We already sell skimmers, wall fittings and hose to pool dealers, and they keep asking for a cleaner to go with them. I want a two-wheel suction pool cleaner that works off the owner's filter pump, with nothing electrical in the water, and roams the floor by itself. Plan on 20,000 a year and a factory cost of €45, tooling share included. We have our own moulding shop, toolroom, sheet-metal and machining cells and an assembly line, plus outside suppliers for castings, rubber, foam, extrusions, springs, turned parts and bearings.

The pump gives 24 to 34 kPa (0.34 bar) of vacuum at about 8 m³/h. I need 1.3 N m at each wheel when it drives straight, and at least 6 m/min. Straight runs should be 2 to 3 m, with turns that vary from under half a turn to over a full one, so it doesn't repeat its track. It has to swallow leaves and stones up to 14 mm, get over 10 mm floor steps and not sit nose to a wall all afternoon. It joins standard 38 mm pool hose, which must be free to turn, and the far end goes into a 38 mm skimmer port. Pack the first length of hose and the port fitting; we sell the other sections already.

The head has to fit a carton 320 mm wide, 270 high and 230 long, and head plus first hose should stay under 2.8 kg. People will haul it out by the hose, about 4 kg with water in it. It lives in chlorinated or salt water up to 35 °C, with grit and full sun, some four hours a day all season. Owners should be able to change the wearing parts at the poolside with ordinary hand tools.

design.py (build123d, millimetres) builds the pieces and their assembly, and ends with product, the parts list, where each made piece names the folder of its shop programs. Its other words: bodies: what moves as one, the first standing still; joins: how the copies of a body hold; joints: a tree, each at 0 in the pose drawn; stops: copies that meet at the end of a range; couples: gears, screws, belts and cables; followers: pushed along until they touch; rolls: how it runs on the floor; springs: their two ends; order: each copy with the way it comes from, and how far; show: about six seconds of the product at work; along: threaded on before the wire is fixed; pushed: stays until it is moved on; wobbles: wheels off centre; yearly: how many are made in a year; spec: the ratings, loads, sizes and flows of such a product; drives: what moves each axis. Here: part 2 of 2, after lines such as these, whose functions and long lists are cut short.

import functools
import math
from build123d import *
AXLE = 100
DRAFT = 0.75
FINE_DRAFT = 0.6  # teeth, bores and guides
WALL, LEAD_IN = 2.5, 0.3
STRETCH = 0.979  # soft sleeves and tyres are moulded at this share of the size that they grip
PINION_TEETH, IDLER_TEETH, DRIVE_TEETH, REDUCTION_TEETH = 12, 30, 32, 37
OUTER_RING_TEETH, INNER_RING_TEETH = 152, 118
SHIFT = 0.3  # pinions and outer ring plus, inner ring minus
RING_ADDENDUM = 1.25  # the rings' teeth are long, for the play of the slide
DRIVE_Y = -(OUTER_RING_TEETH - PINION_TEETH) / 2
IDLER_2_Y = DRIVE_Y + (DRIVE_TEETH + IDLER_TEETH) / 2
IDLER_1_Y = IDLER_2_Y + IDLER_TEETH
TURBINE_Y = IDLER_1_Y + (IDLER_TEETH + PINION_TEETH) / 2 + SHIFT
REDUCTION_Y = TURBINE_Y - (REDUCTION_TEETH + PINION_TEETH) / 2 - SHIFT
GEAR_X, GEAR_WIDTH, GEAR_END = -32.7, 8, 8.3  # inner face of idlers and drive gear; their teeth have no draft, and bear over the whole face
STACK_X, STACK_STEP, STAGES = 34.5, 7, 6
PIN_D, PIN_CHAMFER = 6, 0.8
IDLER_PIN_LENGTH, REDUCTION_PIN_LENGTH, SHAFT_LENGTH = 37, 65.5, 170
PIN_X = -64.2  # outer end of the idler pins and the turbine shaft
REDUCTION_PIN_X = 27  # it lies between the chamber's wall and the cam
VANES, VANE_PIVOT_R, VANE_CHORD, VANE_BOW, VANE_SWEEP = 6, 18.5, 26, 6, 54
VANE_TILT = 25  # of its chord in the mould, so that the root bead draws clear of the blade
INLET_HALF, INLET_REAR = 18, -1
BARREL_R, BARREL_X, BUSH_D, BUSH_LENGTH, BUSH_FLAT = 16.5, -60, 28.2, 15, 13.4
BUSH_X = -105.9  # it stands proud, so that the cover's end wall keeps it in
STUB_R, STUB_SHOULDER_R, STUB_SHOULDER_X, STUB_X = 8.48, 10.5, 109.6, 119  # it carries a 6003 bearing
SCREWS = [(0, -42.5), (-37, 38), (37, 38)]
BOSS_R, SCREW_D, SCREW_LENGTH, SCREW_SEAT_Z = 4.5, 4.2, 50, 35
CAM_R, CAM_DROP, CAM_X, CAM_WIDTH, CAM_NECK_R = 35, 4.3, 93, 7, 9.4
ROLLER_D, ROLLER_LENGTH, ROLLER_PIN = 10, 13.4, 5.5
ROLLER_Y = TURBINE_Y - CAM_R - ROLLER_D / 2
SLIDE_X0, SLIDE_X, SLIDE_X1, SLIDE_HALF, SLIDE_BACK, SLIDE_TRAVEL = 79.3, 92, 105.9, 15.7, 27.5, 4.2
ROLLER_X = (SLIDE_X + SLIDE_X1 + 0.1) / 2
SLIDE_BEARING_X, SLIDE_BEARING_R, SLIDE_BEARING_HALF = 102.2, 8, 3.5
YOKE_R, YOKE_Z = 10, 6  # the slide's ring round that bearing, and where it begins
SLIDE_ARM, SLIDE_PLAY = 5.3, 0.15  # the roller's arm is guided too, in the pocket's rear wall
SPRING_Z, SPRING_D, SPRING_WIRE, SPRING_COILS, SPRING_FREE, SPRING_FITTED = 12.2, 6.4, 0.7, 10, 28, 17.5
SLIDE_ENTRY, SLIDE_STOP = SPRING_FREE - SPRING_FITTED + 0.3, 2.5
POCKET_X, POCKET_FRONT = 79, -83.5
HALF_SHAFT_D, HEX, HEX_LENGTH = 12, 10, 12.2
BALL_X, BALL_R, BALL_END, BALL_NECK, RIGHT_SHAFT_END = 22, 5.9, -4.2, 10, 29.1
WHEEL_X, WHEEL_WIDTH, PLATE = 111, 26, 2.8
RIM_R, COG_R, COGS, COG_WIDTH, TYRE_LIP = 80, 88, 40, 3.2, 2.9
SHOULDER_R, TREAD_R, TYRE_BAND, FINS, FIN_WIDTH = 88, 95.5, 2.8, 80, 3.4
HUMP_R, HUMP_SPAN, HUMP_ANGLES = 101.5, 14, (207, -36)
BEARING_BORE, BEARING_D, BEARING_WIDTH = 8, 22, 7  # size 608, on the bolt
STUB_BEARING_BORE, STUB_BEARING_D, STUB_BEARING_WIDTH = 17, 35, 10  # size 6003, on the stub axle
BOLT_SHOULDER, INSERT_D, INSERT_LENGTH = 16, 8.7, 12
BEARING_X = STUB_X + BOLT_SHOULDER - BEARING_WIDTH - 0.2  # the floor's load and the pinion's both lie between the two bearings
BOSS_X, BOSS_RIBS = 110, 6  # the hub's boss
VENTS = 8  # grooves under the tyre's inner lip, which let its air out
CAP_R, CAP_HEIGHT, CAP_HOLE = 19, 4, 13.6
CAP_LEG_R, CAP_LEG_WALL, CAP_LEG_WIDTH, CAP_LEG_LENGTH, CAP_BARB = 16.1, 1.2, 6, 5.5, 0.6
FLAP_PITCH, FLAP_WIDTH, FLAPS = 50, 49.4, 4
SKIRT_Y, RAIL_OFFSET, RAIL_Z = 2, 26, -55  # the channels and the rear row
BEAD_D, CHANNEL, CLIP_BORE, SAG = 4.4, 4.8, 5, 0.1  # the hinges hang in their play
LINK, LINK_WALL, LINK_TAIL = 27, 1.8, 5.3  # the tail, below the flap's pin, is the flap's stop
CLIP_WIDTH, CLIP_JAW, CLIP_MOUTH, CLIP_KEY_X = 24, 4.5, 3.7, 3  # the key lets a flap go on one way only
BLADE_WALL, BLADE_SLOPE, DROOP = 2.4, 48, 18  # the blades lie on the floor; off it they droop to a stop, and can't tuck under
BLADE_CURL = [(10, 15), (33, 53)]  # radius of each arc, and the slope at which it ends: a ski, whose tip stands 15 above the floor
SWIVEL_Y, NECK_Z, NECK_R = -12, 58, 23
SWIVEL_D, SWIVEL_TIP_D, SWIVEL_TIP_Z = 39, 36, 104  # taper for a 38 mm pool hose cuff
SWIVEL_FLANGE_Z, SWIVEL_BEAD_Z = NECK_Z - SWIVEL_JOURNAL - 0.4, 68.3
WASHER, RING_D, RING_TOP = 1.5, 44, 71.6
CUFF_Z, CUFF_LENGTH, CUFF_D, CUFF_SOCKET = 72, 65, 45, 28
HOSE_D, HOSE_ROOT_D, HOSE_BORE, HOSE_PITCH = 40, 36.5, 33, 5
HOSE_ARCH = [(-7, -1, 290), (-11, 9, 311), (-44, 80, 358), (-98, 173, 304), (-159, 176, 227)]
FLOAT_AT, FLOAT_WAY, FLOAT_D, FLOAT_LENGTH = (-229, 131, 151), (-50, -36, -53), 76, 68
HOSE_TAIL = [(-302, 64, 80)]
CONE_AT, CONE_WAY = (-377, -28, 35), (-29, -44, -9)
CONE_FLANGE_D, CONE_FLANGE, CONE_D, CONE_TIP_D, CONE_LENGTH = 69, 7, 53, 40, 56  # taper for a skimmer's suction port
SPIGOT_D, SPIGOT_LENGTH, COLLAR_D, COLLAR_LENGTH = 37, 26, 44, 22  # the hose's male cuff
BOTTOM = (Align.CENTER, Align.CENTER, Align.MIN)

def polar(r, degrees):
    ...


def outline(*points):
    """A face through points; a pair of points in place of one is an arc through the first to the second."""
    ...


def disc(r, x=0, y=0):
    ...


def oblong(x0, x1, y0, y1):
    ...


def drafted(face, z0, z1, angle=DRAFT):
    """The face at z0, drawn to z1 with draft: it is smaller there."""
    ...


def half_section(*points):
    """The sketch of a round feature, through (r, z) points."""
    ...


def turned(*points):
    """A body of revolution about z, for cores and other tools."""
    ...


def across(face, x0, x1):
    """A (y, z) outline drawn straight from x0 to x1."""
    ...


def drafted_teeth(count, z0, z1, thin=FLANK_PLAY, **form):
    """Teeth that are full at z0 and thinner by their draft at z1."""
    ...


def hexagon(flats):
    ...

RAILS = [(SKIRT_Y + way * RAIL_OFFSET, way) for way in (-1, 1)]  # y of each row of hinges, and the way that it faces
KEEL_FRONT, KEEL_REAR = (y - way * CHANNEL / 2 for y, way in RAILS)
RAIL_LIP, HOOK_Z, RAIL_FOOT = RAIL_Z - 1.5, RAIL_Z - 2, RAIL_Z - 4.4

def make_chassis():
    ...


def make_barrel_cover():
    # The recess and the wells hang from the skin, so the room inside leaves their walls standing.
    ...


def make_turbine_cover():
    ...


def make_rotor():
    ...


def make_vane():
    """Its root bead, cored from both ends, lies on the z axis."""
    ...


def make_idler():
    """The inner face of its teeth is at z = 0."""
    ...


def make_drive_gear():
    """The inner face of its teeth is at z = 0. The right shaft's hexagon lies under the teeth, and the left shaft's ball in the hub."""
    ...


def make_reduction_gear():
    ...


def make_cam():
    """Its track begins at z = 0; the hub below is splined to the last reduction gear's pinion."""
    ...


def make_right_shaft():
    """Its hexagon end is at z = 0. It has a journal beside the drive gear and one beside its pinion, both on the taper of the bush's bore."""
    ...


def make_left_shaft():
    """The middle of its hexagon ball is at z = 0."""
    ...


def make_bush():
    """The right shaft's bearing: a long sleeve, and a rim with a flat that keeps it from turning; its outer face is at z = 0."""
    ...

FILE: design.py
def make_slide():
    """The shaft's bore is the z axis, x points to the cam, and z = 0 is the plane of the springs."""
    shoulder, nose, stop = POCKET_FRONT + SPRING_FITTED - DRIVE_Y, HALF_SHAFT_D / 2 + 2.7, POCKET_FRONT - DRIVE_Y + 0.5
    roller, rib = ROLLER_Y - DRIVE_Y, -math.sqrt(nose**2 - 1.3**2)
    bore, seat, floor = HALF_SHAFT_D / 2 + 0.9, SLIDE_BEARING_R + 0.1, SLIDE_BEARING_X - SLIDE_BEARING_HALF - 0.3 - SLIDE_X
    foot, top, arm = SLIDE_X0 - SLIDE_X, SLIDE_X1 - SLIDE_X, SLIDE_ARM
    plan = outline((SLIDE_BACK, SLIDE_HALF), (shoulder, SLIDE_HALF), (shoulder, nose), (0, nose), (polar(nose, 135), (rib, 1.3)), (stop, 1.3),
                   (stop, -1.3), (rib, -1.3),
                   (polar(nose, 225), (0, -nose)), (shoulder, -nose), (shoulder, -SLIDE_HALF), (SLIDE_BACK, -SLIDE_HALF))
    with BuildSketch() as pocket:
        add(oblong(shoulder + WALL, SLIDE_BACK - WALL, WALL - SLIDE_HALF, SLIDE_HALF - WALL))
        Circle(YOKE_R + 0.2, mode=Mode.SUBTRACT)
    with BuildPart() as slide:
        for end in (foot, top):
            add(drafted(plan, 0, end, FINE_DRAFT))
            add(drafted(pocket.face(), end, math.copysign(WALL / 2, end), FINE_DRAFT), mode=Mode.SUBTRACT)
        # The roller's pin stands on a channel-shaped arm.
        for start, r, z0, z1, mode in ((SLIDE_BACK - 1, arm, 0, foot, Mode.ADD), (SLIDE_BACK, arm - 2.2, foot, -WALL, Mode.SUBTRACT)):
            add(drafted(outline((start, r), (start, -r), (roller, -r), ((roller + r, 0), (roller, r))), z0, z1, FINE_DRAFT), mode=mode)
        add(drafted(disc(ROLLER_PIN / 2, roller), 0, top, FINE_DRAFT))
        add(drafted(disc(1.1, roller), top, 2, FINE_DRAFT), mode=Mode.SUBTRACT)
        revolve(half_section((0, 0), (nose - 0.1, 0), (YOKE_R, YOKE_Z), (YOKE_R - 0.1, top), (0, top)))
        revolve(half_section((0, -13), (bore + 0.2, -13), (bore, floor), (seat, floor), (seat + 0.08, top - LEAD_IN), (seat + 0.08 + LEAD_IN, top),
                             (0, top)), mode=Mode.SUBTRACT)
        for y in (-SPRING_Z, SPRING_Z):
            add(Plane.YZ * Pos(y, 0) * turned((0, shoulder + 1), (2.2, shoulder + 1), (2.2, shoulder - 9), (1.5, shoulder - 10), (0, shoulder - 10)))
    return slide.part


def make_slide_bearing():
    """A ball with a bore, so that it follows the left shaft as this swings."""
    bore, half = HALF_SHAFT_D / 2 + 0.12, SLIDE_BEARING_HALF
    end = math.sqrt(SLIDE_BEARING_R**2 - half**2)
    with BuildPart() as bearing:
        revolve(half_section((bore, 0), (bore + 0.06, -half), (end, -half), ((SLIDE_BEARING_R, 0), (end, half)), (bore + 0.06, half)))
    return bearing.part


def make_roller():
    half, r, bore = ROLLER_LENGTH / 2, ROLLER_D / 2, ROLLER_PIN / 2 + 0.05
    with BuildPart() as roller:
        revolve(half_section((bore, 0), (bore + 0.07, -half), (r - 0.07, -half), (r, 0), (r - 0.07, half), (bore + 0.07, half)))
    return roller.part


def make_spring():
    with BuildPart() as spring:
        Cylinder(SPRING_D / 2, SPRING_FITTED, align=BOTTOM)
        Cylinder(SPRING_D / 2 - SPRING_WIRE, SPRING_FITTED, align=BOTTOM, mode=Mode.SUBTRACT)
    return spring.part


def steel_rod(length):
    with BuildPart() as rod:
        Cylinder(PIN_D / 2, length, align=BOTTOM)
        chamfer(rod.edges().filter_by(GeomType.CIRCLE), PIN_CHAMFER)
    return rod.part


def make_turbine_shaft():
    return steel_rod(SHAFT_LENGTH)


def make_idler_pin():
    return steel_rod(IDLER_PIN_LENGTH)


def make_reduction_pin():
    return steel_rod(REDUCTION_PIN_LENGTH)


# ---------------------------------------------------------------- wheels

CAP_CATCH_Z = WHEEL_WIDTH - CAP_LEG_LENGTH + 0.1


def cap_windows():
    """The two openings in the hub's face for the cap's legs."""
    half = CAP_LEG_WIDTH / 2 + 0.3
    window = drafted(oblong(BEARING_D / 2 + 2.8, CAP_LEG_R + 0.15, -half, half), CAP_CATCH_Z, WHEEL_WIDTH, -DRAFT)
    return [window, Rot(Z=180) * window]


def make_wheel_hub():
    """Its open side is at z = 0 and its face at z = WHEEL_WIDTH. Each bearing is pressed in against a shoulder; the stub's shoulder and the bolt's head keep them there."""
    plate, cog_end = WHEEL_WIDTH - PLATE, WHEEL_WIDTH - TYRE_LIP - 0.2
    small, large, inner_r = BEARING_D / 2 - 0.03, STUB_BEARING_D / 2 - 0.03, INNER_RING_TEETH / 2 - 3.9
    mouth, inner_stop, outer_stop = BOSS_X - WHEEL_X, STUB_SHOULDER_X + STUB_BEARING_WIDTH - WHEEL_X, BEARING_X - WHEEL_X
    cog = drafted(oblong(RIM_R - 1, COG_R - 0.02, -COG_WIDTH / 2, COG_WIDTH / 2), cog_end, TYRE_LIP + 0.2, FINE_DRAFT)
    outer_ring = drafted_teeth(OUTER_RING_TEETH, 0, plate, thin=-0.24, shift=SHIFT, hollow=True, addendum=RING_ADDENDUM)
    inner_ring = drafted_teeth(INNER_RING_TEETH, plate, 0, thin=-0.05, shift=-SHIFT, phase=0.5, addendum=RING_ADDENDUM)
    rib = drafted(oblong(small + 1, large + 1, -1.1, 1.1), plate, inner_stop, FINE_DRAFT)
    rib -= turned((0, inner_stop), (large - 2.5, inner_stop), (small + 2, outer_stop - 2), (0, outer_stop - 2))
    lug = drafted(oblong(CAP_LEG_R, large + 1, -CAP_LEG_WIDTH / 2, CAP_LEG_WIDTH / 2), plate, CAP_CATCH_Z)
    vent = drafted(oblong(RIM_R - 1, RIM_R + 1, -1.5, 1.5), 0, TYRE_LIP + 1.5)
    with BuildPart() as hub:
        revolve(half_section((inner_r, 0), (RIM_R - 0.25, 0), (RIM_R, cog_end), (RIM_R - 0.05, WHEEL_WIDTH - 0.5), (RIM_R - 0.5, WHEEL_WIDTH),
                             (small + 0.5, WHEEL_WIDTH), (small, WHEEL_WIDTH - 1), (small, outer_stop), (small - 1.3, outer_stop),
                             (small - 1.3, outer_stop - 2), (small + 2.4, outer_stop - 2), (small + 2.5, plate), (large - 0.2, plate), (large, inner_stop),
                             (large, mouth + 1), (large + 0.5, mouth), (large + 2.4, mouth), (large + 2.7, plate), (inner_r - 0.25, plate)))
        with PolarLocations(0, BOSS_RIBS, start_angle=180 / BOSS_RIBS):
            add(rib)
        with PolarLocations(0, 2):  # catches for the cap's legs
            add(lug)
        add(cap_windows(), mode=Mode.SUBTRACT)
        with PolarLocations(0, COGS):
            add(cog)
        with PolarLocations(0, VENTS, start_angle=180 / COGS):
            add(vent, mode=Mode.SUBTRACT)
        add(outer_ring - inner_ring, mode=Mode.SUBTRACT)
    return hub.part


def make_tyre():
    """A channel that is stretched over the rim, with two ribs that bite on its cogs; the hump bridges four fins and lifts the wheel over drain covers."""
    w, lip, bore, band_r, rib_r = WHEEL_WIDTH, TYRE_LIP, RIM_R * STRETCH, TREAD_R - TYRE_BAND, COG_R - 0.5
    section = outline((SHOULDER_R + 1, 0.1), (AXLE - 1.5, 0.1), (AXLE, 1.6), (AXLE, w - 1.6), (AXLE - 1.5, w - 0.1), (SHOULDER_R + 1, w - 0.1),
                      (TREAD_R - 1, w - 2), (TREAD_R - 1, 2))
    fin = Solid.extrude(Plane.XZ.offset(FIN_WIDTH / 2) * section, (0, FIN_WIDTH, 0))
    half = HUMP_SPAN / 2
    hump = outline(polar(AXLE - 2.6, -half), polar(AXLE - 0.3, -half), (polar(HUMP_R, 0), polar(AXLE - 0.3, half)), polar(AXLE - 2.6, half),
                   (polar(HUMP_R - 3, 0), polar(AXLE - 2.6, -half)))
    with BuildPart() as tyre:
        revolve(half_section((bore, 0.6), (RIM_R, 0), (SHOULDER_R, 0), (TREAD_R, 1.2), (TREAD_R, w - 1.2), (SHOULDER_R, w), (RIM_R, w), (bore, w - 0.6),
                             (bore, w - lip), (band_r, w - lip), (band_r, lip), (bore, lip)))
        for z in (0.35 * w, 0.65 * w):
            revolve(half_section((rib_r, z - 1), (band_r + 1, z - 1.4), (band_r + 1, z + 1.4), (rib_r, z + 1)))
        with PolarLocations(0, FINS, start_angle=180 / FINS):
            add(fin)
        extrude(Pos(Z=1.7) * hump, w - 3.4)
    return tyre.part


def make_hub_cap():
    """It lies on the hub's face at z = 0; its skirt centres it in the bearing bore, and two legs snap through windows in the hub."""
    r, out, back, catch = BEARING_D / 2 - 0.15, CAP_LEG_R, CAP_LEG_R - CAP_LEG_WALL, -CAP_LEG_LENGTH
    leg = Plane.XZ.offset(-CAP_LEG_WIDTH / 2) * outline((back - 0.1, 0.5), (out, 0.5), (out, catch), (out + CAP_BARB, catch), (out + CAP_BARB, catch - 0.4),
                                                        (out - 0.4, catch - 2.4), (back + 0.05, catch - 2.4))
    with BuildPart() as cap:
        revolve(half_section((CAP_HOLE / 2, CAP_HEIGHT - 2), (CAP_HOLE / 2, CAP_HEIGHT - 0.4), (CAP_HOLE / 2 + 0.4, CAP_HEIGHT), (8, CAP_HEIGHT),
                             ((11.5, CAP_HEIGHT - 0.7), (14, CAP_HEIGHT - 2)), ((16.4, 1.3), (CAP_R, 1)), (CAP_R, 0), (14, 0),
                             (r + 0.05, 1.7), (r, -1.6), (r - 0.4, -2), (r - 1.3, -2), (r - 1.5, 1), (r - 2.5, CAP_HEIGHT - 2)))
        with PolarLocations(0, 2):
            add(Solid.extrude(leg, (0, -CAP_LEG_WIDTH, 0)))
    return cap.part


def bearing_ring(bore, outside, width):
    with BuildPart() as ring:
        Cylinder(outside / 2, width, align=BOTTOM)
        Cylinder(bore / 2, width, align=BOTTOM, mode=Mode.SUBTRACT)
        chamfer(ring.edges().filter_by(GeomType.CIRCLE), 0.3)
    return ring.part


def make_bearing_inner():
    return bearing_ring(BEARING_BORE, 12.5, BEARING_WIDTH)


def make_bearing_outer():
    return bearing_ring(12.6, BEARING_D, BEARING_WIDTH)


def make_stub_bearing_inner():
    return bearing_ring(STUB_BEARING_BORE, 23, STUB_BEARING_WIDTH)


def make_stub_bearing_outer():
    return bearing_ring(23.1, STUB_BEARING_D, STUB_BEARING_WIDTH)


def make_wheel_bolt():
    """ISO 7379, 8 x 16, M6; the end of its shoulder is at z = 0."""
    top, r = BOLT_SHOULDER + 5.5, BEARING_BORE / 2
    with BuildPart() as bolt:
        revolve(half_section((0, -11), (2.4, -11), (3, -10.4), (3, -2.6), (2.3, -2.6), (2.3, 0), (r - 0.24, 0), (r, 0.24), (r, BOLT_SHOULDER),
                             (6.5, BOLT_SHOULDER), (6.5, top - 0.5), (6, top), (0, top)))
        extrude(Pos(Z=top) * hexagon(4), -3.3, mode=Mode.SUBTRACT)
    return bolt.part


def make_insert():
    """Flanged M6 insert with two grooves between its knurls; its face is at z = 0."""
    r = INSERT_D / 2
    with BuildPart() as insert:
        revolve(half_section((3, 0), (6, 0), (6, -1), (r, -1), (r, -INSERT_LENGTH), (3, -INSERT_LENGTH)))
        for z in (-4, -8):
            revolve(half_section((r - 0.6, z), (r, z), (r, z - 1.5), (r - 0.6, z - 1.5)), mode=Mode.SUBTRACT)
    return insert.part


def make_cover_screw():
    with BuildPart() as screw:
        revolve(half_section((0, -SCREW_LENGTH), (0.4, -SCREW_LENGTH), (SCREW_D / 2, 3.4 - SCREW_LENGTH), (SCREW_D / 2, 0), (4, 0), (4, 2),
                             (2.6, 3.5), (0, 3.5)))
        with BuildSketch(Plane.XY.offset(3.5)):
            Rectangle(4.4, 1)
            Rectangle(1, 4.4)
        extrude(amount=-2.2, mode=Mode.SUBTRACT)
    return screw.part


# ---------------------------------------------------------------- skirts

def make_skirt_bracket():
    """It hangs from its bead on the x axis, and faces -y; a window at its foot bares the flap's hinge pin."""
    half, bead_half, foot, key = FLAP_WIDTH / 2, 22, -LINK - LINK_TAIL, CLIP_KEY_X
    with BuildPart() as bracket:
        with BuildSketch(Plane.XZ):
            add(outline((-bead_half, 0), (bead_half, 0), (bead_half, -4.5), (half, -4.5), (half, foot), (-half, foot), (-half, -4.5), (-bead_half, -4.5)))
            add(oblong(-CLIP_WIDTH / 2 - 0.3, CLIP_WIDTH / 2 + 0.3, foot, 5 - LINK), mode=Mode.SUBTRACT)
            add(oblong(key - 0.9, key + 0.9, -LINK, 5 - LINK))
        extrude(amount=LINK_WALL / 2, both=True)
        add(across(disc(BEAD_D / 2), -bead_half, bead_half))
        add(across(disc(BEAD_D / 2, 0, -LINK), -half, half))
        add(across(disc(BEAD_D / 2 + 1.1, 0, -LINK), key - 0.9, key + 0.9))
        # The wrong way round, this rib meets the channel's hooks.
        add(across(outline((0, -3.6), (-3, -3.7), (-3, -4.8), (0, -4.9)), -bead_half, bead_half))
    return bracket.part


def blade_line():
    """The blade's middle line in (y, z): straight down from the hinge, then curled up off the floor."""
    hinge_height, slope = AXLE + RAIL_Z - LINK - 3 * SAG, math.radians(BLADE_SLOPE)
    straight = (hinge_height - BLADE_WALL / 2 - 0.05 - BLADE_CURL[0][0] * (1 - math.cos(slope))) / math.sin(slope)
    with BuildLine() as line:
        last, heading = PolarLine((0, 0), straight, 180 + BLADE_SLOPE), -BLADE_SLOPE
        for radius, end in BLADE_CURL:
            last, heading = JernArc(last @ 1, last % 1, radius, heading - end), end
    return line.wire()


FLAP_EYE_R, FLAP_EYE_Z = 4.4, -0.4  # the eye is thickest under the pin, where it is loaded
FLAP_ROOT = [tuple((Rot(Z=-DROOP) * Pos(-LINK_WALL / 2, -down)).position)[:2] for down in (2.9, 8)]  # the face that meets the bracket's tail


def make_flap():
    """As it lies on the floor, with its hinge on the x axis and its blade toward -y. Its eye opens upward, away from the thrust of a step and of the stop."""
    half, mouth, line = CLIP_WIDTH / 2, CLIP_MOUTH / 2, blade_line()
    with BuildPart() as flap:
        with BuildSketch(Plane.YZ):
            trace(line, line_width=BLADE_WALL)
            with Locations(line @ 1):
                Circle(BLADE_WALL / 2 + 0.2)
            Circle(math.hypot(*FLAP_ROOT[0]), mode=Mode.SUBTRACT)
            add(outline((0, 0), *FLAP_ROOT, (3, -8), (3, 0)), mode=Mode.SUBTRACT)
        extrude(amount=FLAP_WIDTH / 2, both=True)
        add(across(disc(FLAP_EYE_R, 0, FLAP_EYE_Z) + oblong(-FLAP_EYE_R, -2, -3.6, FLAP_EYE_Z), -half, half))
        add(across(disc(CLIP_BORE / 2), -half, half), mode=Mode.SUBTRACT)
        # Only a narrow jaw at each end has lips; between them the eye is an open saddle.
        add(across(outline((-mouth + 0.03, 0), (-mouth, 2), (-mouth - 0.9, 5), (mouth + 0.9, 5), (mouth, 2), (mouth - 0.03, 0)), -half, half), mode=Mode.SUBTRACT)
        add(across(oblong(-6, 6, 0, 6), CLIP_JAW - half, half - CLIP_JAW), mode=Mode.SUBTRACT)
        add(across(oblong(-FLAP_EYE_R - 0.2, 6, -10, 6), CLIP_KEY_X - 1.2, CLIP_KEY_X + 1.2), mode=Mode.SUBTRACT)
    return flap.part


# ---------------------------------------------------------------- swivel and hose

def make_swivel():
    """Its z is counted from the axle."""
    r, tip, under, foot, bead = SWIVEL_D / 2, SWIVEL_TIP_D / 2, SWIVEL_FLANGE_Z, NECK_Z + WASHER + 1, SWIVEL_BEAD_Z
    with BuildPart() as swivel:
        revolve(half_section((r - 2.3, under - 2.4), (r + 0.95, under - 2.4), (r + 1, under), (r, under), (r, foot), (r - 0.5, foot + 0.3),
                             (r - 0.5, bead), (r, bead + 0.1), (r - 0.2, RING_TOP), (tip, SWIVEL_TIP_Z - 0.6), (tip - 0.5, SWIVEL_TIP_Z),
                             (tip - 2.2, SWIVEL_TIP_Z), (r - 2.6, RING_TOP)))
    return swivel.part


def make_swivel_washer():
    with BuildPart() as washer:
        Cylinder(RING_D / 2 + 0.5, WASHER, align=BOTTOM)
        Cylinder(SWIVEL_D / 2 + 0.2, WASHER, align=BOTTOM, mode=Mode.SUBTRACT)
    return washer.part


def make_swivel_ring():
    """It snaps under the swivel's bead; its z is counted from the axle."""
    r, foot, bead = SWIVEL_D / 2, NECK_Z + WASHER, SWIVEL_BEAD_Z
    with BuildPart() as ring:
        revolve(half_section((r + 0.3, foot), (RING_D / 2 + 0.15, foot), (RING_D / 2, RING_TOP - 0.5), (RING_D / 2 - 0.5, RING_TOP),
                             (r + 0.15, RING_TOP), (r + 0.1, bead - 0.05), (r - 0.45, bead - 0.05), (r - 0.35, foot + 2.5), (r + 0.05, foot + 1.3)))
    return ring.part


def make_cuff():
    """The lower socket grips the swivel's taper; the upper one is stretched over the hose, whose ribs bite into it."""
    def taper(z):
        root = SWIVEL_D / 2 - 0.2
        return STRETCH * (root - (z + CUFF_Z - RING_TOP) * (root - SWIVEL_TIP_D / 2) / (SWIVEL_TIP_Z - 0.6 - RING_TOP))

    r, seat, tip, hose = CUFF_D / 2, CUFF_LENGTH - CUFF_SOCKET, SWIVEL_TIP_Z - CUFF_Z + 1, STRETCH * HOSE_D / 2
    with BuildPart() as cuff:
        revolve(half_section((taper(0) + 0.8, 0), (r - 0.8, 0), (r - 0.4, 0.4), (r + 0.3, CUFF_LENGTH - 0.5), (r - 0.2, CUFF_LENGTH),
                             (hose + 0.8, CUFF_LENGTH), (hose, CUFF_LENGTH - 1), (hose, seat), (HOSE_BORE / 2, seat),
                             (HOSE_BORE / 2, seat - 2), (taper(tip), tip), (taper(1), 1)))
    return cuff.part


def make_hose():
    top = Vector(0, SWIVEL_Y, AXLE + CUFF_Z + CUFF_LENGTH)
    through, out = Vector(FLOAT_WAY).normalized(), Vector(CONE_WAY).normalized()
    float_in, float_out = (Vector(FLOAT_AT) + through * (way * FLOAT_LENGTH / 2) for way in (-1, 1))
    collar = Vector(CONE_AT) - out * COLLAR_LENGTH
    path = Wire([Edge.make_spline([top, *map(Vector, HOSE_ARCH), float_in], [Vector(0, 0, 1), through]), Edge.make_line(float_in, float_out),
                 Edge.make_spline([float_out, *map(Vector, HOSE_TAIL), collar], [through, out])])
    count = round(path.length / HOSE_PITCH)
    barbs = [(HOSE_PITCH * k - part, d) for k in (4, 3, 2) for part, d in ((0, HOSE_D), (0.3, HOSE_D - 2), (HOSE_PITCH - 1.5, HOSE_D))]
    end = [(CUFF_SOCKET, HOSE_D), *barbs]
    stations = [(top - Vector(0, 0, depth), Vector(0, 0, 1), d) for depth, d in end]
    for k in range(count):
        stations += [(path @ ((k + part) / count), path % ((k + part) / count), d) for part, d in ((0, HOSE_D), (0.45, HOSE_D), (0.72, HOSE_ROOT_D))]
    male = [(0, HOSE_D), (2, COLLAR_D), (COLLAR_LENGTH - 0.5, COLLAR_D), (COLLAR_LENGTH, SPIGOT_D), (COLLAR_LENGTH + SPIGOT_LENGTH, SPIGOT_D)]
    stations += [(collar + out * along, out, d) for along, d in male]
    side, planes = Vector(1, 0, 0), []
    for at, way, _ in stations:
        side = (side - way * side.dot(way)).normalized()
        planes.append(Plane(at, side, way))
    with BuildPart() as hose:
        add(Solid.make_loft([Wire.make_circle(d / 2, plane) for plane, (*_, d) in zip(planes, stations)], ruled=True))
        add(Solid.make_loft([Wire.make_circle(HOSE_BORE / 2, plane) for plane in (planes[0], *planes[len(end):-5:9], planes[-5], planes[-1])], ruled=True),
            mode=Mode.SUBTRACT)
    return hose.part


def make_float():
    """Closed-cell foam; it grips the hose's ribs and is slid along by hand."""
    with BuildPart() as part:
        Cylinder(FLOAT_D / 2, FLOAT_LENGTH)
        fillet(part.edges().filter_by(GeomType.CIRCLE), 8)
        Cylinder(STRETCH * HOSE_D / 2, FLOAT_LENGTH, mode=Mode.SUBTRACT)
    return part.part


def make_hose_cone():
    """Its flange's back is at z = 0; the socket inside takes the hose's male cuff."""
    r, socket = CONE_FLANGE_D / 2, STRETCH * SPIGOT_D / 2
    with BuildPart() as cone:
        revolve(half_section((socket + 0.8, 0), (socket + 2.4, 0), (socket + 2.6, 3), (r - 3.6, 3), (r - 3.4, 0), (r - 1, 0), (r, 1),
                             (r, CONE_FLANGE - 2), ((r - 0.6, CONE_FLANGE - 0.6), (r - 2, CONE_FLANGE)), (CONE_D / 2 + 1.5, CONE_FLANGE),
                             (CONE_D / 2, CONE_FLANGE + 1.5), (CONE_TIP_D / 2, CONE_LENGTH - 1), (CONE_TIP_D / 2 - 1, CONE_LENGTH),
                             (HOSE_BORE / 2 + 0.3, CONE_LENGTH), (HOSE_BORE / 2, SPIGOT_LENGTH + 0.5), (socket, SPIGOT_LENGTH + 0.5), (socket, 1)))
    return cone.part


# ---------------------------------------------------------------- places

def shaft_place(x, y, way=1, turn=0):
    """A round piece on a transverse axis at axle height: its z points along way * x, and its x to the rear."""
    return Plane((x, y, AXLE), (0, 1, 0), (way, 0, 0)).location * Rot(Z=turn)


HEAD = Pos(0, 0, AXLE)
SWIVEL = Pos(0, SWIVEL_Y, AXLE)
VANE_PLACES = [shaft_place(0, TURBINE_Y) * Rot(Z=360 * k / VANES) * Pos(VANE_PIVOT_R, 0) * Rot(X=180) * Rot(Z=VANE_TILT - VANE_SWEEP) for k in range(VANES)]
STACK = [(STACK_X + k * STACK_STEP, TURBINE_Y if k % 2 else REDUCTION_Y, 180 * (k % 2)) for k in range(STAGES)]
BRACKET_PLACES = [Pos((k - (FLAPS - 1) / 2) * FLAP_PITCH, y, AXLE + RAIL_Z - SAG) * Rot(Z=90 + 90 * way) for y, way in RAILS for k in range(FLAPS)]
FLAP_PLACES = [place * Pos(0, 0, -LINK - 2 * SAG) for place in BRACKET_PLACES]

if __name__ == "__main__":
    vane, idler, reduction_gear, idler_pin, spring = make_vane(), make_idler(), make_reduction_gear(), make_idler_pin(), make_spring()
    hub, tyre, cap, bolt, insert = make_wheel_hub(), make_tyre(), make_hub_cap(), make_wheel_bolt(), make_insert()
    inner, outer, screw, bracket, flap = make_bearing_inner(), make_bearing_outer(), make_cover_screw(), make_skirt_bracket(), make_flap()
    stub_inner, stub_outer = make_stub_bearing_inner(), make_stub_bearing_outer()
    assembly = Compound(children=[
        HEAD * make_chassis(),  # Chassis-1
        HEAD * make_barrel_cover(),  # Barrel cover-1
        HEAD * make_turbine_cover(),  # Turbine cover-1
        *[HEAD * Pos(x, y, SCREW_SEAT_Z) * screw for x, y in SCREWS],  # Cover screw
        shaft_place(PIN_X, TURBINE_Y) * make_turbine_shaft(),  # Turbine shaft-1
        *[shaft_place(PIN_X, y) * idler_pin for y in (IDLER_1_Y, IDLER_2_Y)],  # Idler pin
        shaft_place(REDUCTION_PIN_X, REDUCTION_Y) * make_reduction_pin(),  # Reduction pin-1
        shaft_place(0, TURBINE_Y) * make_rotor(),  # Rotor-1
        *[place * vane for place in VANE_PLACES],  # Vane
        shaft_place(GEAR_X, IDLER_1_Y, -1, 180 / IDLER_TEETH) * idler,  # Idler-1
        shaft_place(GEAR_X, IDLER_2_Y, -1) * idler,  # Idler-2
        shaft_place(GEAR_X, DRIVE_Y, -1) * make_drive_gear(),  # Drive gear-1
        shaft_place(-RIGHT_SHAFT_END, DRIVE_Y, -1) * make_right_shaft(),  # Right shaft-1
        shaft_place(BUSH_X, DRIVE_Y) * make_bush(),  # Bush-1
        shaft_place(-BALL_X, DRIVE_Y) * make_left_shaft(),  # Left shaft-1
        *[shaft_place(x, y, 1, turn) * reduction_gear for x, y, turn in STACK],  # Reduction gear
        shaft_place(CAM_X, TURBINE_Y) * make_cam(),  # Cam-1
        shaft_place(SLIDE_X, DRIVE_Y) * make_slide(),  # Slide-1
        shaft_place(SLIDE_BEARING_X, DRIVE_Y) * make_slide_bearing(),  # Slide bearing-1
        shaft_place(ROLLER_X, ROLLER_Y) * make_roller(),  # Roller-1
        *[Pos(SLIDE_X, POCKET_FRONT, AXLE + z) * Rot(X=-90) * spring for z in (-SPRING_Z, SPRING_Z)],  # Spring
        *[shaft_place(side * STUB_X, 0, side) * insert for side in (-1, 1)],  # Insert
        *[shaft_place(side * STUB_X, 0, side) * bolt for side in (-1, 1)],  # Wheel bolt
        *[shaft_place(side * BEARING_X, 0, side) * inner for side in (-1, 1)],  # Bearing inner ring
        *[shaft_place(side * BEARING_X, 0, side) * outer for side in (-1, 1)],  # Bearing outer ring
        *[shaft_place(side * STUB_SHOULDER_X, 0, side) * stub_inner for side in (-1, 1)],  # Stub bearing inner ring
        *[shaft_place(side * STUB_SHOULDER_X, 0, side) * stub_outer for side in (-1, 1)],  # Stub bearing outer ring
        *[shaft_place(side * WHEEL_X, 0, side) * hub for side in (-1, 1)],  # Wheel hub
        shaft_place(-WHEEL_X, 0, -1, HUMP_ANGLES[0]) * tyre,  # Tyre-1
        shaft_place(WHEEL_X, 0, 1, HUMP_ANGLES[1]) * tyre,  # Tyre-2
        *[shaft_place(side * (WHEEL_X + WHEEL_WIDTH), 0, side) * cap for side in (-1, 1)],  # Hub cap
        *[place * bracket for place in BRACKET_PLACES],  # Skirt bracket
        *[place * flap for place in FLAP_PLACES],  # Flap
        SWIVEL * make_swivel(),  # Swivel-1
        SWIVEL * Pos(Z=NECK_Z) * make_swivel_washer(),  # Swivel washer-1
        SWIVEL * make_swivel_ring(),  # Swivel ring-1
        SWIVEL * Pos(Z=CUFF_Z) * make_cuff(),  # Cuff-1
        Pos(0, 0, 0) * make_hose(),  # Hose-1
        Plane(FLOAT_AT, z_dir=FLOAT_WAY).location * make_float(),  # Float-1
        Plane(CONE_AT, z_dir=CONE_WAY).location * make_hose_cone(),  # Hose cone-1
    ])


def made(folder, material, finish, **more):
    return {"folder": folder, "material": material, "finish": finish, **more}


def copies(name, *numbers):
    return [f"{name}-{k}" for k in numbers]


def bearing(name, k):
    return [f"{name} outer ring-{k}", f"{name} inner ring-{k}"]


def hinge(name, on, moves, y, z=AXLE, x=0, **more):
    return {"name": name, "type": "hinge", "on": on, "moves": moves, "at": [x, y, z], "axis": [1, 0, 0], **more}


def mesh(follows, drive, ratio, *between):
    return {"follows": follows, "drive": drive, "ratio": ratio, "between": list(between)}


def skirts(front, rear):
    return {f"{link} {k}": angle * (rear if k > FLAPS else -front) for link, angle in (("bracket", 3), ("flap", 25)) for k in SKIRTS}


def put(names, way=None, travel=60, **more):
    return {"put": [names] if isinstance(names, str) else names, **({"from": list(way), "travel": travel} if way else {}), **more}


WHITE, BLUE = "#f1f1ef plastic", "#0b72b9 plastic"
ACETAL = "acetal (POM)"  # a UV-stable copolymer; no piece is of nylon, which would swell in the pool and bind
BEARING = "polymer ball bearing 608, 8 x 22 x 7, acetal rings and glass balls"
STUB_BEARING = "polymer ball bearing 6003, 17 x 35 x 10, acetal rings and glass balls"
UP, DOWN, LEFT, RIGHT = (0, 0, 1), (0, 0, -1), (1, 0, 0), (-1, 0, 0)
SIDES = [("right", 1, RIGHT), ("left", 2, LEFT)]
SKIRTS = range(1, 2 * FLAPS + 1)
STAGE_RATIO = -PINION_TEETH / REDUCTION_TEETH
WHEEL_RATIO = PINION_TEETH / OUTER_RING_TEETH
SWING = math.degrees(1 / (SLIDE_BEARING_X + BALL_X))  # of the left shaft about its ball, for each mm of the slide
TURBINE_TURNS = -DRIVE_TEETH / PINION_TEETH / WHEEL_RATIO  # for one turn of the wheels forward

product = {
    "name": "Two-wheel suction pool cleaner",
    "yearly": 20000,
    "pieces": {
        "Chassis": made("chassis", "ASA", WHITE),
        "Barrel cover": made("barrel_cover", "ASA", WHITE),
        "Turbine cover": made("turbine_cover", "ASA", WHITE),
        "Rotor": made("rotor", ACETAL, "#f3ecdc plastic"),
        "Vane": made("vane", ACETAL, "#f3ecdc plastic"),
        "Idler": made("idler", ACETAL, WHITE),
        "Drive gear": made("drive_gear", ACETAL, WHITE),
        "Reduction gear": made("reduction_gear", ACETAL, WHITE),
        "Cam": made("cam", ACETAL, WHITE),
        "Right shaft": made("right_shaft", "PBT-GF30", "#33383a plastic"),
        "Left shaft": made("left_shaft", "PBT-GF30", "#33383a plastic"),
        "Bush": made("bush", ACETAL, WHITE),
        "Slide": made("slide", ACETAL, WHITE),
        "Slide bearing": made("slide_bearing", ACETAL, WHITE),
        "Roller": made("roller", ACETAL, WHITE),
        "Spring": made("spring", "stainless steel 304", "stainless steel"),
        "Turbine shaft": made("turbine_shaft", "stainless steel 316", "stainless steel"),
        "Idler pin": made("idler_pin", "stainless steel 316", "stainless steel"),
        "Reduction pin": made("reduction_pin", "stainless steel 316", "stainless steel"),
        "Wheel hub": made("wheel_hub", ACETAL, WHITE),
        "Hub cap": made("hub_cap", ACETAL, WHITE),
        "Tyre": made("tyre", "TPU", BLUE),
        "Skirt bracket": made("skirt_bracket", "ASA", WHITE),
        "Flap": made("flap", ACETAL, WHITE),
        "Swivel": made("swivel", ACETAL, WHITE),
        "Swivel washer": made("swivel_washer", ACETAL, WHITE),
        "Swivel ring": made("swivel_ring", ACETAL, "#dde2e2 plastic"),
        "Cuff": made("cuff", "TPE", "#a3b7c0 plastic"),
        "Float": made("float", "foam", "#e9e9e6 plastic"),  # closed-cell PE; its 2 N of lift right the head as it sinks
        "Hose cone": made("hose_cone", "TPE", BLUE),
        "Hose": {"bought": "corrugated pool cleaner hose, 38 mm leader section with male cuff, PE", "material": "LDPE", "finish": WHITE, "grams": 160},
        "Cover screw": {"bought": f"TAPPING {SCREW_D}x{SCREW_LENGTH}", "material": "stainless steel 316", "finish": "stainless steel"},
        "Wheel bolt": {"bought": "shoulder screw 8 x 16, M6, ISO 7379, stainless A4, with thread-locking patch", "material": "stainless steel 316",
                       "finish": "stainless steel", "grams": 13.5,
                       "threads": [{"male": True, "d": 6, "pitch": 1, "from": [0, 0, -2.6], "to": [0, 0, -11]}]},
        "Insert": {"bought": "knurled and grooved flanged insert for moulding in, M6 x 12, stainless A4", "material": "stainless steel 316",
                   "finish": "stainless steel", "grams": 3,
                   "threads": [{"male": False, "d": 6, "pitch": 1, "from": [0, 0, 0], "to": [0, 0, -INSERT_LENGTH]}]},
        "Bearing inner ring": {"bought": BEARING, "material": ACETAL, "finish": WHITE, "grams": 1},
        "Bearing outer ring": {"bought": BEARING, "material": ACETAL, "finish": WHITE, "grams": 3},
        "Stub bearing inner ring": {"bought": STUB_BEARING, "material": ACETAL, "finish": WHITE, "grams": 3},
        "Stub bearing outer ring": {"bought": STUB_BEARING, "material": ACETAL, "finish": WHITE, "grams": 8},
    },
    "bodies": {
        "chassis": ["Chassis-1"],
        "rotor": ["Rotor-1"],
        **{f"vane {k}": [f"Vane-{k}"] for k in range(1, VANES + 1)},
        "idler 1": ["Idler-1"],
        "idler 2": ["Idler-2"],
        "drive shaft": ["Drive gear-1", "Right shaft-1"],
        "left shaft": ["Left shaft-1"],
        **{f"reduction {k}": [f"Reduction gear-{k}"] for k in range(1, STAGES)},
        "cam": [f"Reduction gear-{STAGES}", "Cam-1"],
        "slide": ["Slide-1"],
        "slide bearing": ["Slide bearing-1"],
        "roller": ["Roller-1"],
        **{f"{side} wheel": [f"Wheel hub-{k}", f"Tyre-{k}", f"Hub cap-{k}", f"Bearing outer ring-{k}", f"Stub bearing outer ring-{k}"]
           for side, k, _ in SIDES},
        **{f"bracket {k}": [f"Skirt bracket-{k}"] for k in SKIRTS},
        **{f"flap {k}": [f"Flap-{k}"] for k in SKIRTS},
        "hose": ["Swivel-1", "Swivel ring-1", "Cuff-1", "Hose-1", "Float-1", "Hose cone-1"],
    },
    "joins": [
        *[[f"Insert-{k}", "Chassis-1", "overmould"] for k in (1, 2)],
        *[[f"{name} outer ring-{k}", f"Wheel hub-{k}", "press"] for name in ("Bearing", "Stub bearing") for k in (1, 2)],
        *[[f"Hub cap-{k}", f"Wheel hub-{k}", "snap"] for k in (1, 2)],
        ["Swivel ring-1", "Swivel-1", "snap"],
        *[[f"Skirt bracket-{k}", "Chassis-1", "snap"] for k in SKIRTS],
        *[[f"Flap-{k}", f"Skirt bracket-{k}", "snap"] for k in SKIRTS],
        *[[f"Tyre-{k}", f"Wheel hub-{k}", "press"] for k in (1, 2)],
        ["Cuff-1", "Swivel-1", "press"], ["Hose-1", "Cuff-1", "press"], ["Float-1", "Hose-1", "press"], ["Hose cone-1", "Hose-1", "press"],
    ],
    "joints": [
        hinge("turbine", "chassis", "rotor", TURBINE_Y),
        # From where it stands a vane opens 31 degrees onto its lobe, or until it meets the chamber's wall, and folds 51 onto the hub.
        # The folded vanes lie over each other, within a radius of 29, and let debris of 15 mm by.
        *[hinge(f"vane {k}", "rotor", f"vane {k}", place.position.Y, place.position.Z, slack=True) for k, place in enumerate(VANE_PLACES, 1)],
        hinge("idler 1", "chassis", "idler 1", IDLER_1_Y, x=GEAR_X),
        hinge("idler 2", "chassis", "idler 2", IDLER_2_Y, x=GEAR_X),
        hinge("drive shaft", "chassis", "drive shaft", DRIVE_Y, x=BARREL_X),
        *[hinge(f"reduction {k}", "chassis", f"reduction {k}", y, x=x) for k, (x, y, _) in enumerate(STACK[:-1], 1)],
        hinge("cam", "chassis", "cam", TURBINE_Y, x=CAM_X),
        {"name": "steering slide", "type": "slide", "on": "chassis", "moves": "slide", "at": [SLIDE_X, DRIVE_Y, AXLE], "axis": [0, 1, 0],
         "range": [0, SLIDE_TRAVEL]},
        hinge("shaft swing", "slide", "slide bearing", DRIVE_Y, x=SLIDE_BEARING_X, axis=[0, 0, 1], range=[0, SLIDE_TRAVEL * SWING]),
        hinge("left shaft", "slide bearing", "left shaft", DRIVE_Y, x=SLIDE_BEARING_X),
        hinge("roller", "slide", "roller", ROLLER_Y, x=CAM_X),
        *[hinge(f"{side} wheel", "chassis", f"{side} wheel", 0, x=way[0] * STUB_X) for side, _, way in SIDES],
        # A bracket swings 35 degrees outward and 4 inward; its flap lies on the floor, rides over steps to 12 mm, lifts by 100 and droops by 18.
        *[hinge(f"bracket {k}", "chassis", f"bracket {k}", p.position.Y, p.position.Z, p.position.X, slack=True) for k, p in enumerate(BRACKET_PLACES, 1)],
        *[hinge(f"flap {k}", f"bracket {k}", f"flap {k}", p.position.Y, p.position.Z, p.position.X, slack=True) for k, p in enumerate(FLAP_PLACES, 1)],
        {"name": "swivel", "type": "hinge", "on": "chassis", "moves": "hose", "at": [0, SWIVEL_Y, AXLE + NECK_Z], "axis": [0, 0, 1]},
    ],

    "couples": [
        mesh("idler 1", "turbine", -PINION_TEETH / IDLER_TEETH, "Idler-1", "Rotor-1"),
        mesh("idler 2", "idler 1", -1, "Idler-2", "Idler-1"),
        mesh("drive shaft", "idler 2", -IDLER_TEETH / DRIVE_TEETH, "Drive gear-1", "Idler-2"),
        mesh("right wheel", "drive shaft", WHEEL_RATIO, "Wheel hub-1", "Right shaft-1"),
        mesh("left shaft", "drive shaft", 1, "Left shaft-1", "Drive gear-1"),
        mesh("shaft swing", "steering slide", SWING, "Left shaft-1", "Drive gear-1"),
        mesh("reduction 1", "turbine", STAGE_RATIO, "Reduction gear-1", "Rotor-1"),
        *[mesh(f"reduction {k}" if k < STAGES else "cam", f"reduction {k - 1}", STAGE_RATIO, *copies("Reduction gear", k, k - 1))
          for k in range(2, STAGES + 1)],
    ],
    "followers": [
        {"joint": "steering slide", "between": ["Roller-1", "Cam-1"], "toward": 1},
        {"joint": "left wheel", "between": ["Wheel hub-2", "Left shaft-1"], "pushed": True},
    ],
    "stops": [{"joint": "steering slide", "at": SLIDE_TRAVEL, "between": ["Slide-1", "Chassis-1"]}],
    # The two springs hold the pinion in the inner ring with 14 N; the teeth push it out with about 5.5 N when the tyre slips, at some 8 N.
    "springs": [{"copy": f"Spring-{k}", "from": ["chassis", [SLIDE_X, POCKET_FRONT, AXLE + z]],
                 "to": ["slide", [SLIDE_X, POCKET_FRONT + SPRING_FITTED, AXLE + z]]} for k, z in ((1, -SPRING_Z), (2, SPRING_Z))],
    # The only supply is the hose: 24 to 34 kPa of vacuum from the pool's pump, which is also the stop. There are no cables, boards, brakes or encoders.
    # The vanes, 45.6 wide, stand out to a radius of 45 with the flow and fold to 29 against it: 27 cm3 a radian. So 6 kPa across the rotor,
    # at some 8 m3/h, give 0.16 N m, and 9.5 kPa 0.25 N m; the rest of the vacuum is spent in the hose. At 400 rpm the wheels make 12.
    # The body hangs free on the axle, so that it can rear at a wall and climb it. On the floor the suction between the skirts holds it level:
    # as the nose lifts, the skirts and their 20 N move ahead of the axle, which gives 0.3 N m at 15 degrees, or 3 N of tow.
    # The chassis forms the lower half of this motor's chamber, and the six vanes belong to its rotor
    "drives": [{"joint": "turbine", "by": ["Turbine cover-1", "Rotor-1"], "rated": 0.16, "peak": 0.25, "speed": 2400}],
    "rolls": {"along": [0, -1, 0], "wheels": [["right wheel", "Tyre-1"]], "driven_by": "right wheel", "wobbles": True},
    "order": [
        put("Chassis-1"),
        *[put(f"Insert-{k}", way, 20) for _, k, way in SIDES],  # they come out of the mould with the chassis
        {"group": "slide", "steps": [put("Slide-1"), put("Roller-1", LEFT, 20), put("Slide bearing-1", LEFT, 15),
                                     put(copies("Spring", 1, 2), (0, -1, 0), 20)]},
        put("@slide", path=[[SLIDE_STOP + 0.3, 0, 0], [0, SLIDE_ENTRY, 0], [45, 0, 0]]),
        {"group": "turbine", "steps": [put("Rotor-1"), put(copies("Vane", *range(1, VANES + 1)), LEFT, 70)]},
        put("@turbine", UP, 100),
        # The rotor lies in the chamber's notches and the gears on their cradles; the cam goes in with a notch toward the roller.
        *[put(f"Reduction gear-{k}", path=[[0, -2.3, 0.7], [0, 0, 60]]) for k in (1, 3, 5)],
        put("Reduction pin-1", LEFT, 95),
        *[put(f"Reduction gear-{k}", path=[[0, 2.1, 0.6], [0, 0, 60]]) for k in (2, 4)],
        {"group": "cam", "steps": [put("Cam-1"), put("Reduction gear-6", RIGHT, 15)]},
        put("@cam", path=[[0, 2.1, 0.6], [0, 0, 80]]),
        put("Turbine shaft-1", RIGHT, 220),
        *[step for k in (1, 2) for step in (put(f"Idler-{k}", path=[[0, -3, 0], [0, 0, 60]]), put(f"Idler pin-{k}", path=[[-35, 0, 0], [0, 0, 40]]))],
        put("Bush-1", RIGHT, 80), put("Drive gear-1", path=[[10, 0, 0], [0, 0, 60]]), put("Right shaft-1", RIGHT, 95), put("Left shaft-1", LEFT, 160),
        {"group": "turbine cover", "steps": [put("Turbine cover-1"), put("Swivel-1", DOWN, 110), put("Swivel washer-1", UP), put("Swivel ring-1", UP)]},
        put("@turbine cover", UP, 70),
        put("Barrel cover-1", UP, 120), put(copies("Cover screw", 1, 2, 3), UP, 100),
        *[put(f"Skirt bracket-{k}", DOWN, 30) for k in SKIRTS],
        *[put(f"Flap-{k}", DOWN, 12) for k in SKIRTS],
        *[step for side, k, way in SIDES for step in (
            {"group": f"{side} wheel", "steps": [put(f"Wheel hub-{k}"), put(bearing("Stub bearing", k), [-v for v in way], 20),
                                                 put(bearing("Bearing", k), way, 20), put(f"Tyre-{k}", way, 40)]},
            put(f"@{side} wheel", way, 40), put(f"Wheel bolt-{k}", way, 40), put(f"Hub cap-{k}", way, 15))],
        {"group": "hose", "steps": [put("Hose-1"), put("Float-1", along="Hose-1"), put("Cuff-1", DOWN, 40), put("Hose cone-1", CONE_WAY, 40)]},
        put("@hose", UP, 50),
    ],
    "show": [{"move": {"turbine": wheel * TURBINE_TURNS, "swivel": swivel, **skirts(front, rear)}, "seconds": 1.5, "steady": True}
             for wheel, swivel, front, rear in ((190, 20, 1, 0), (380, 30, 0, 1), (570, 15, 0, 0), (760, -70, 0, 0))],
    "spec": {"grams": 2300,
             "work": [{"drive": "turbine", "by": "fluid", "out": "right wheel", "travel": -360 / TURBINE_TURNS, "newtons": 1300, "rated": 160}],
             # The pressure is a vacuum, and the water comes in under the skirts before it reaches the inlet
             "flows": [{"of": "water", "bar": 0.34, "in": [0, (KEEL_FRONT + INLET_REAR) / 2, AXLE + RAIL_FOOT + 8],
                        "out": list(Vector(CONE_AT) + Vector(CONE_WAY).normalized() * (CONE_LENGTH - 3))}]},
}
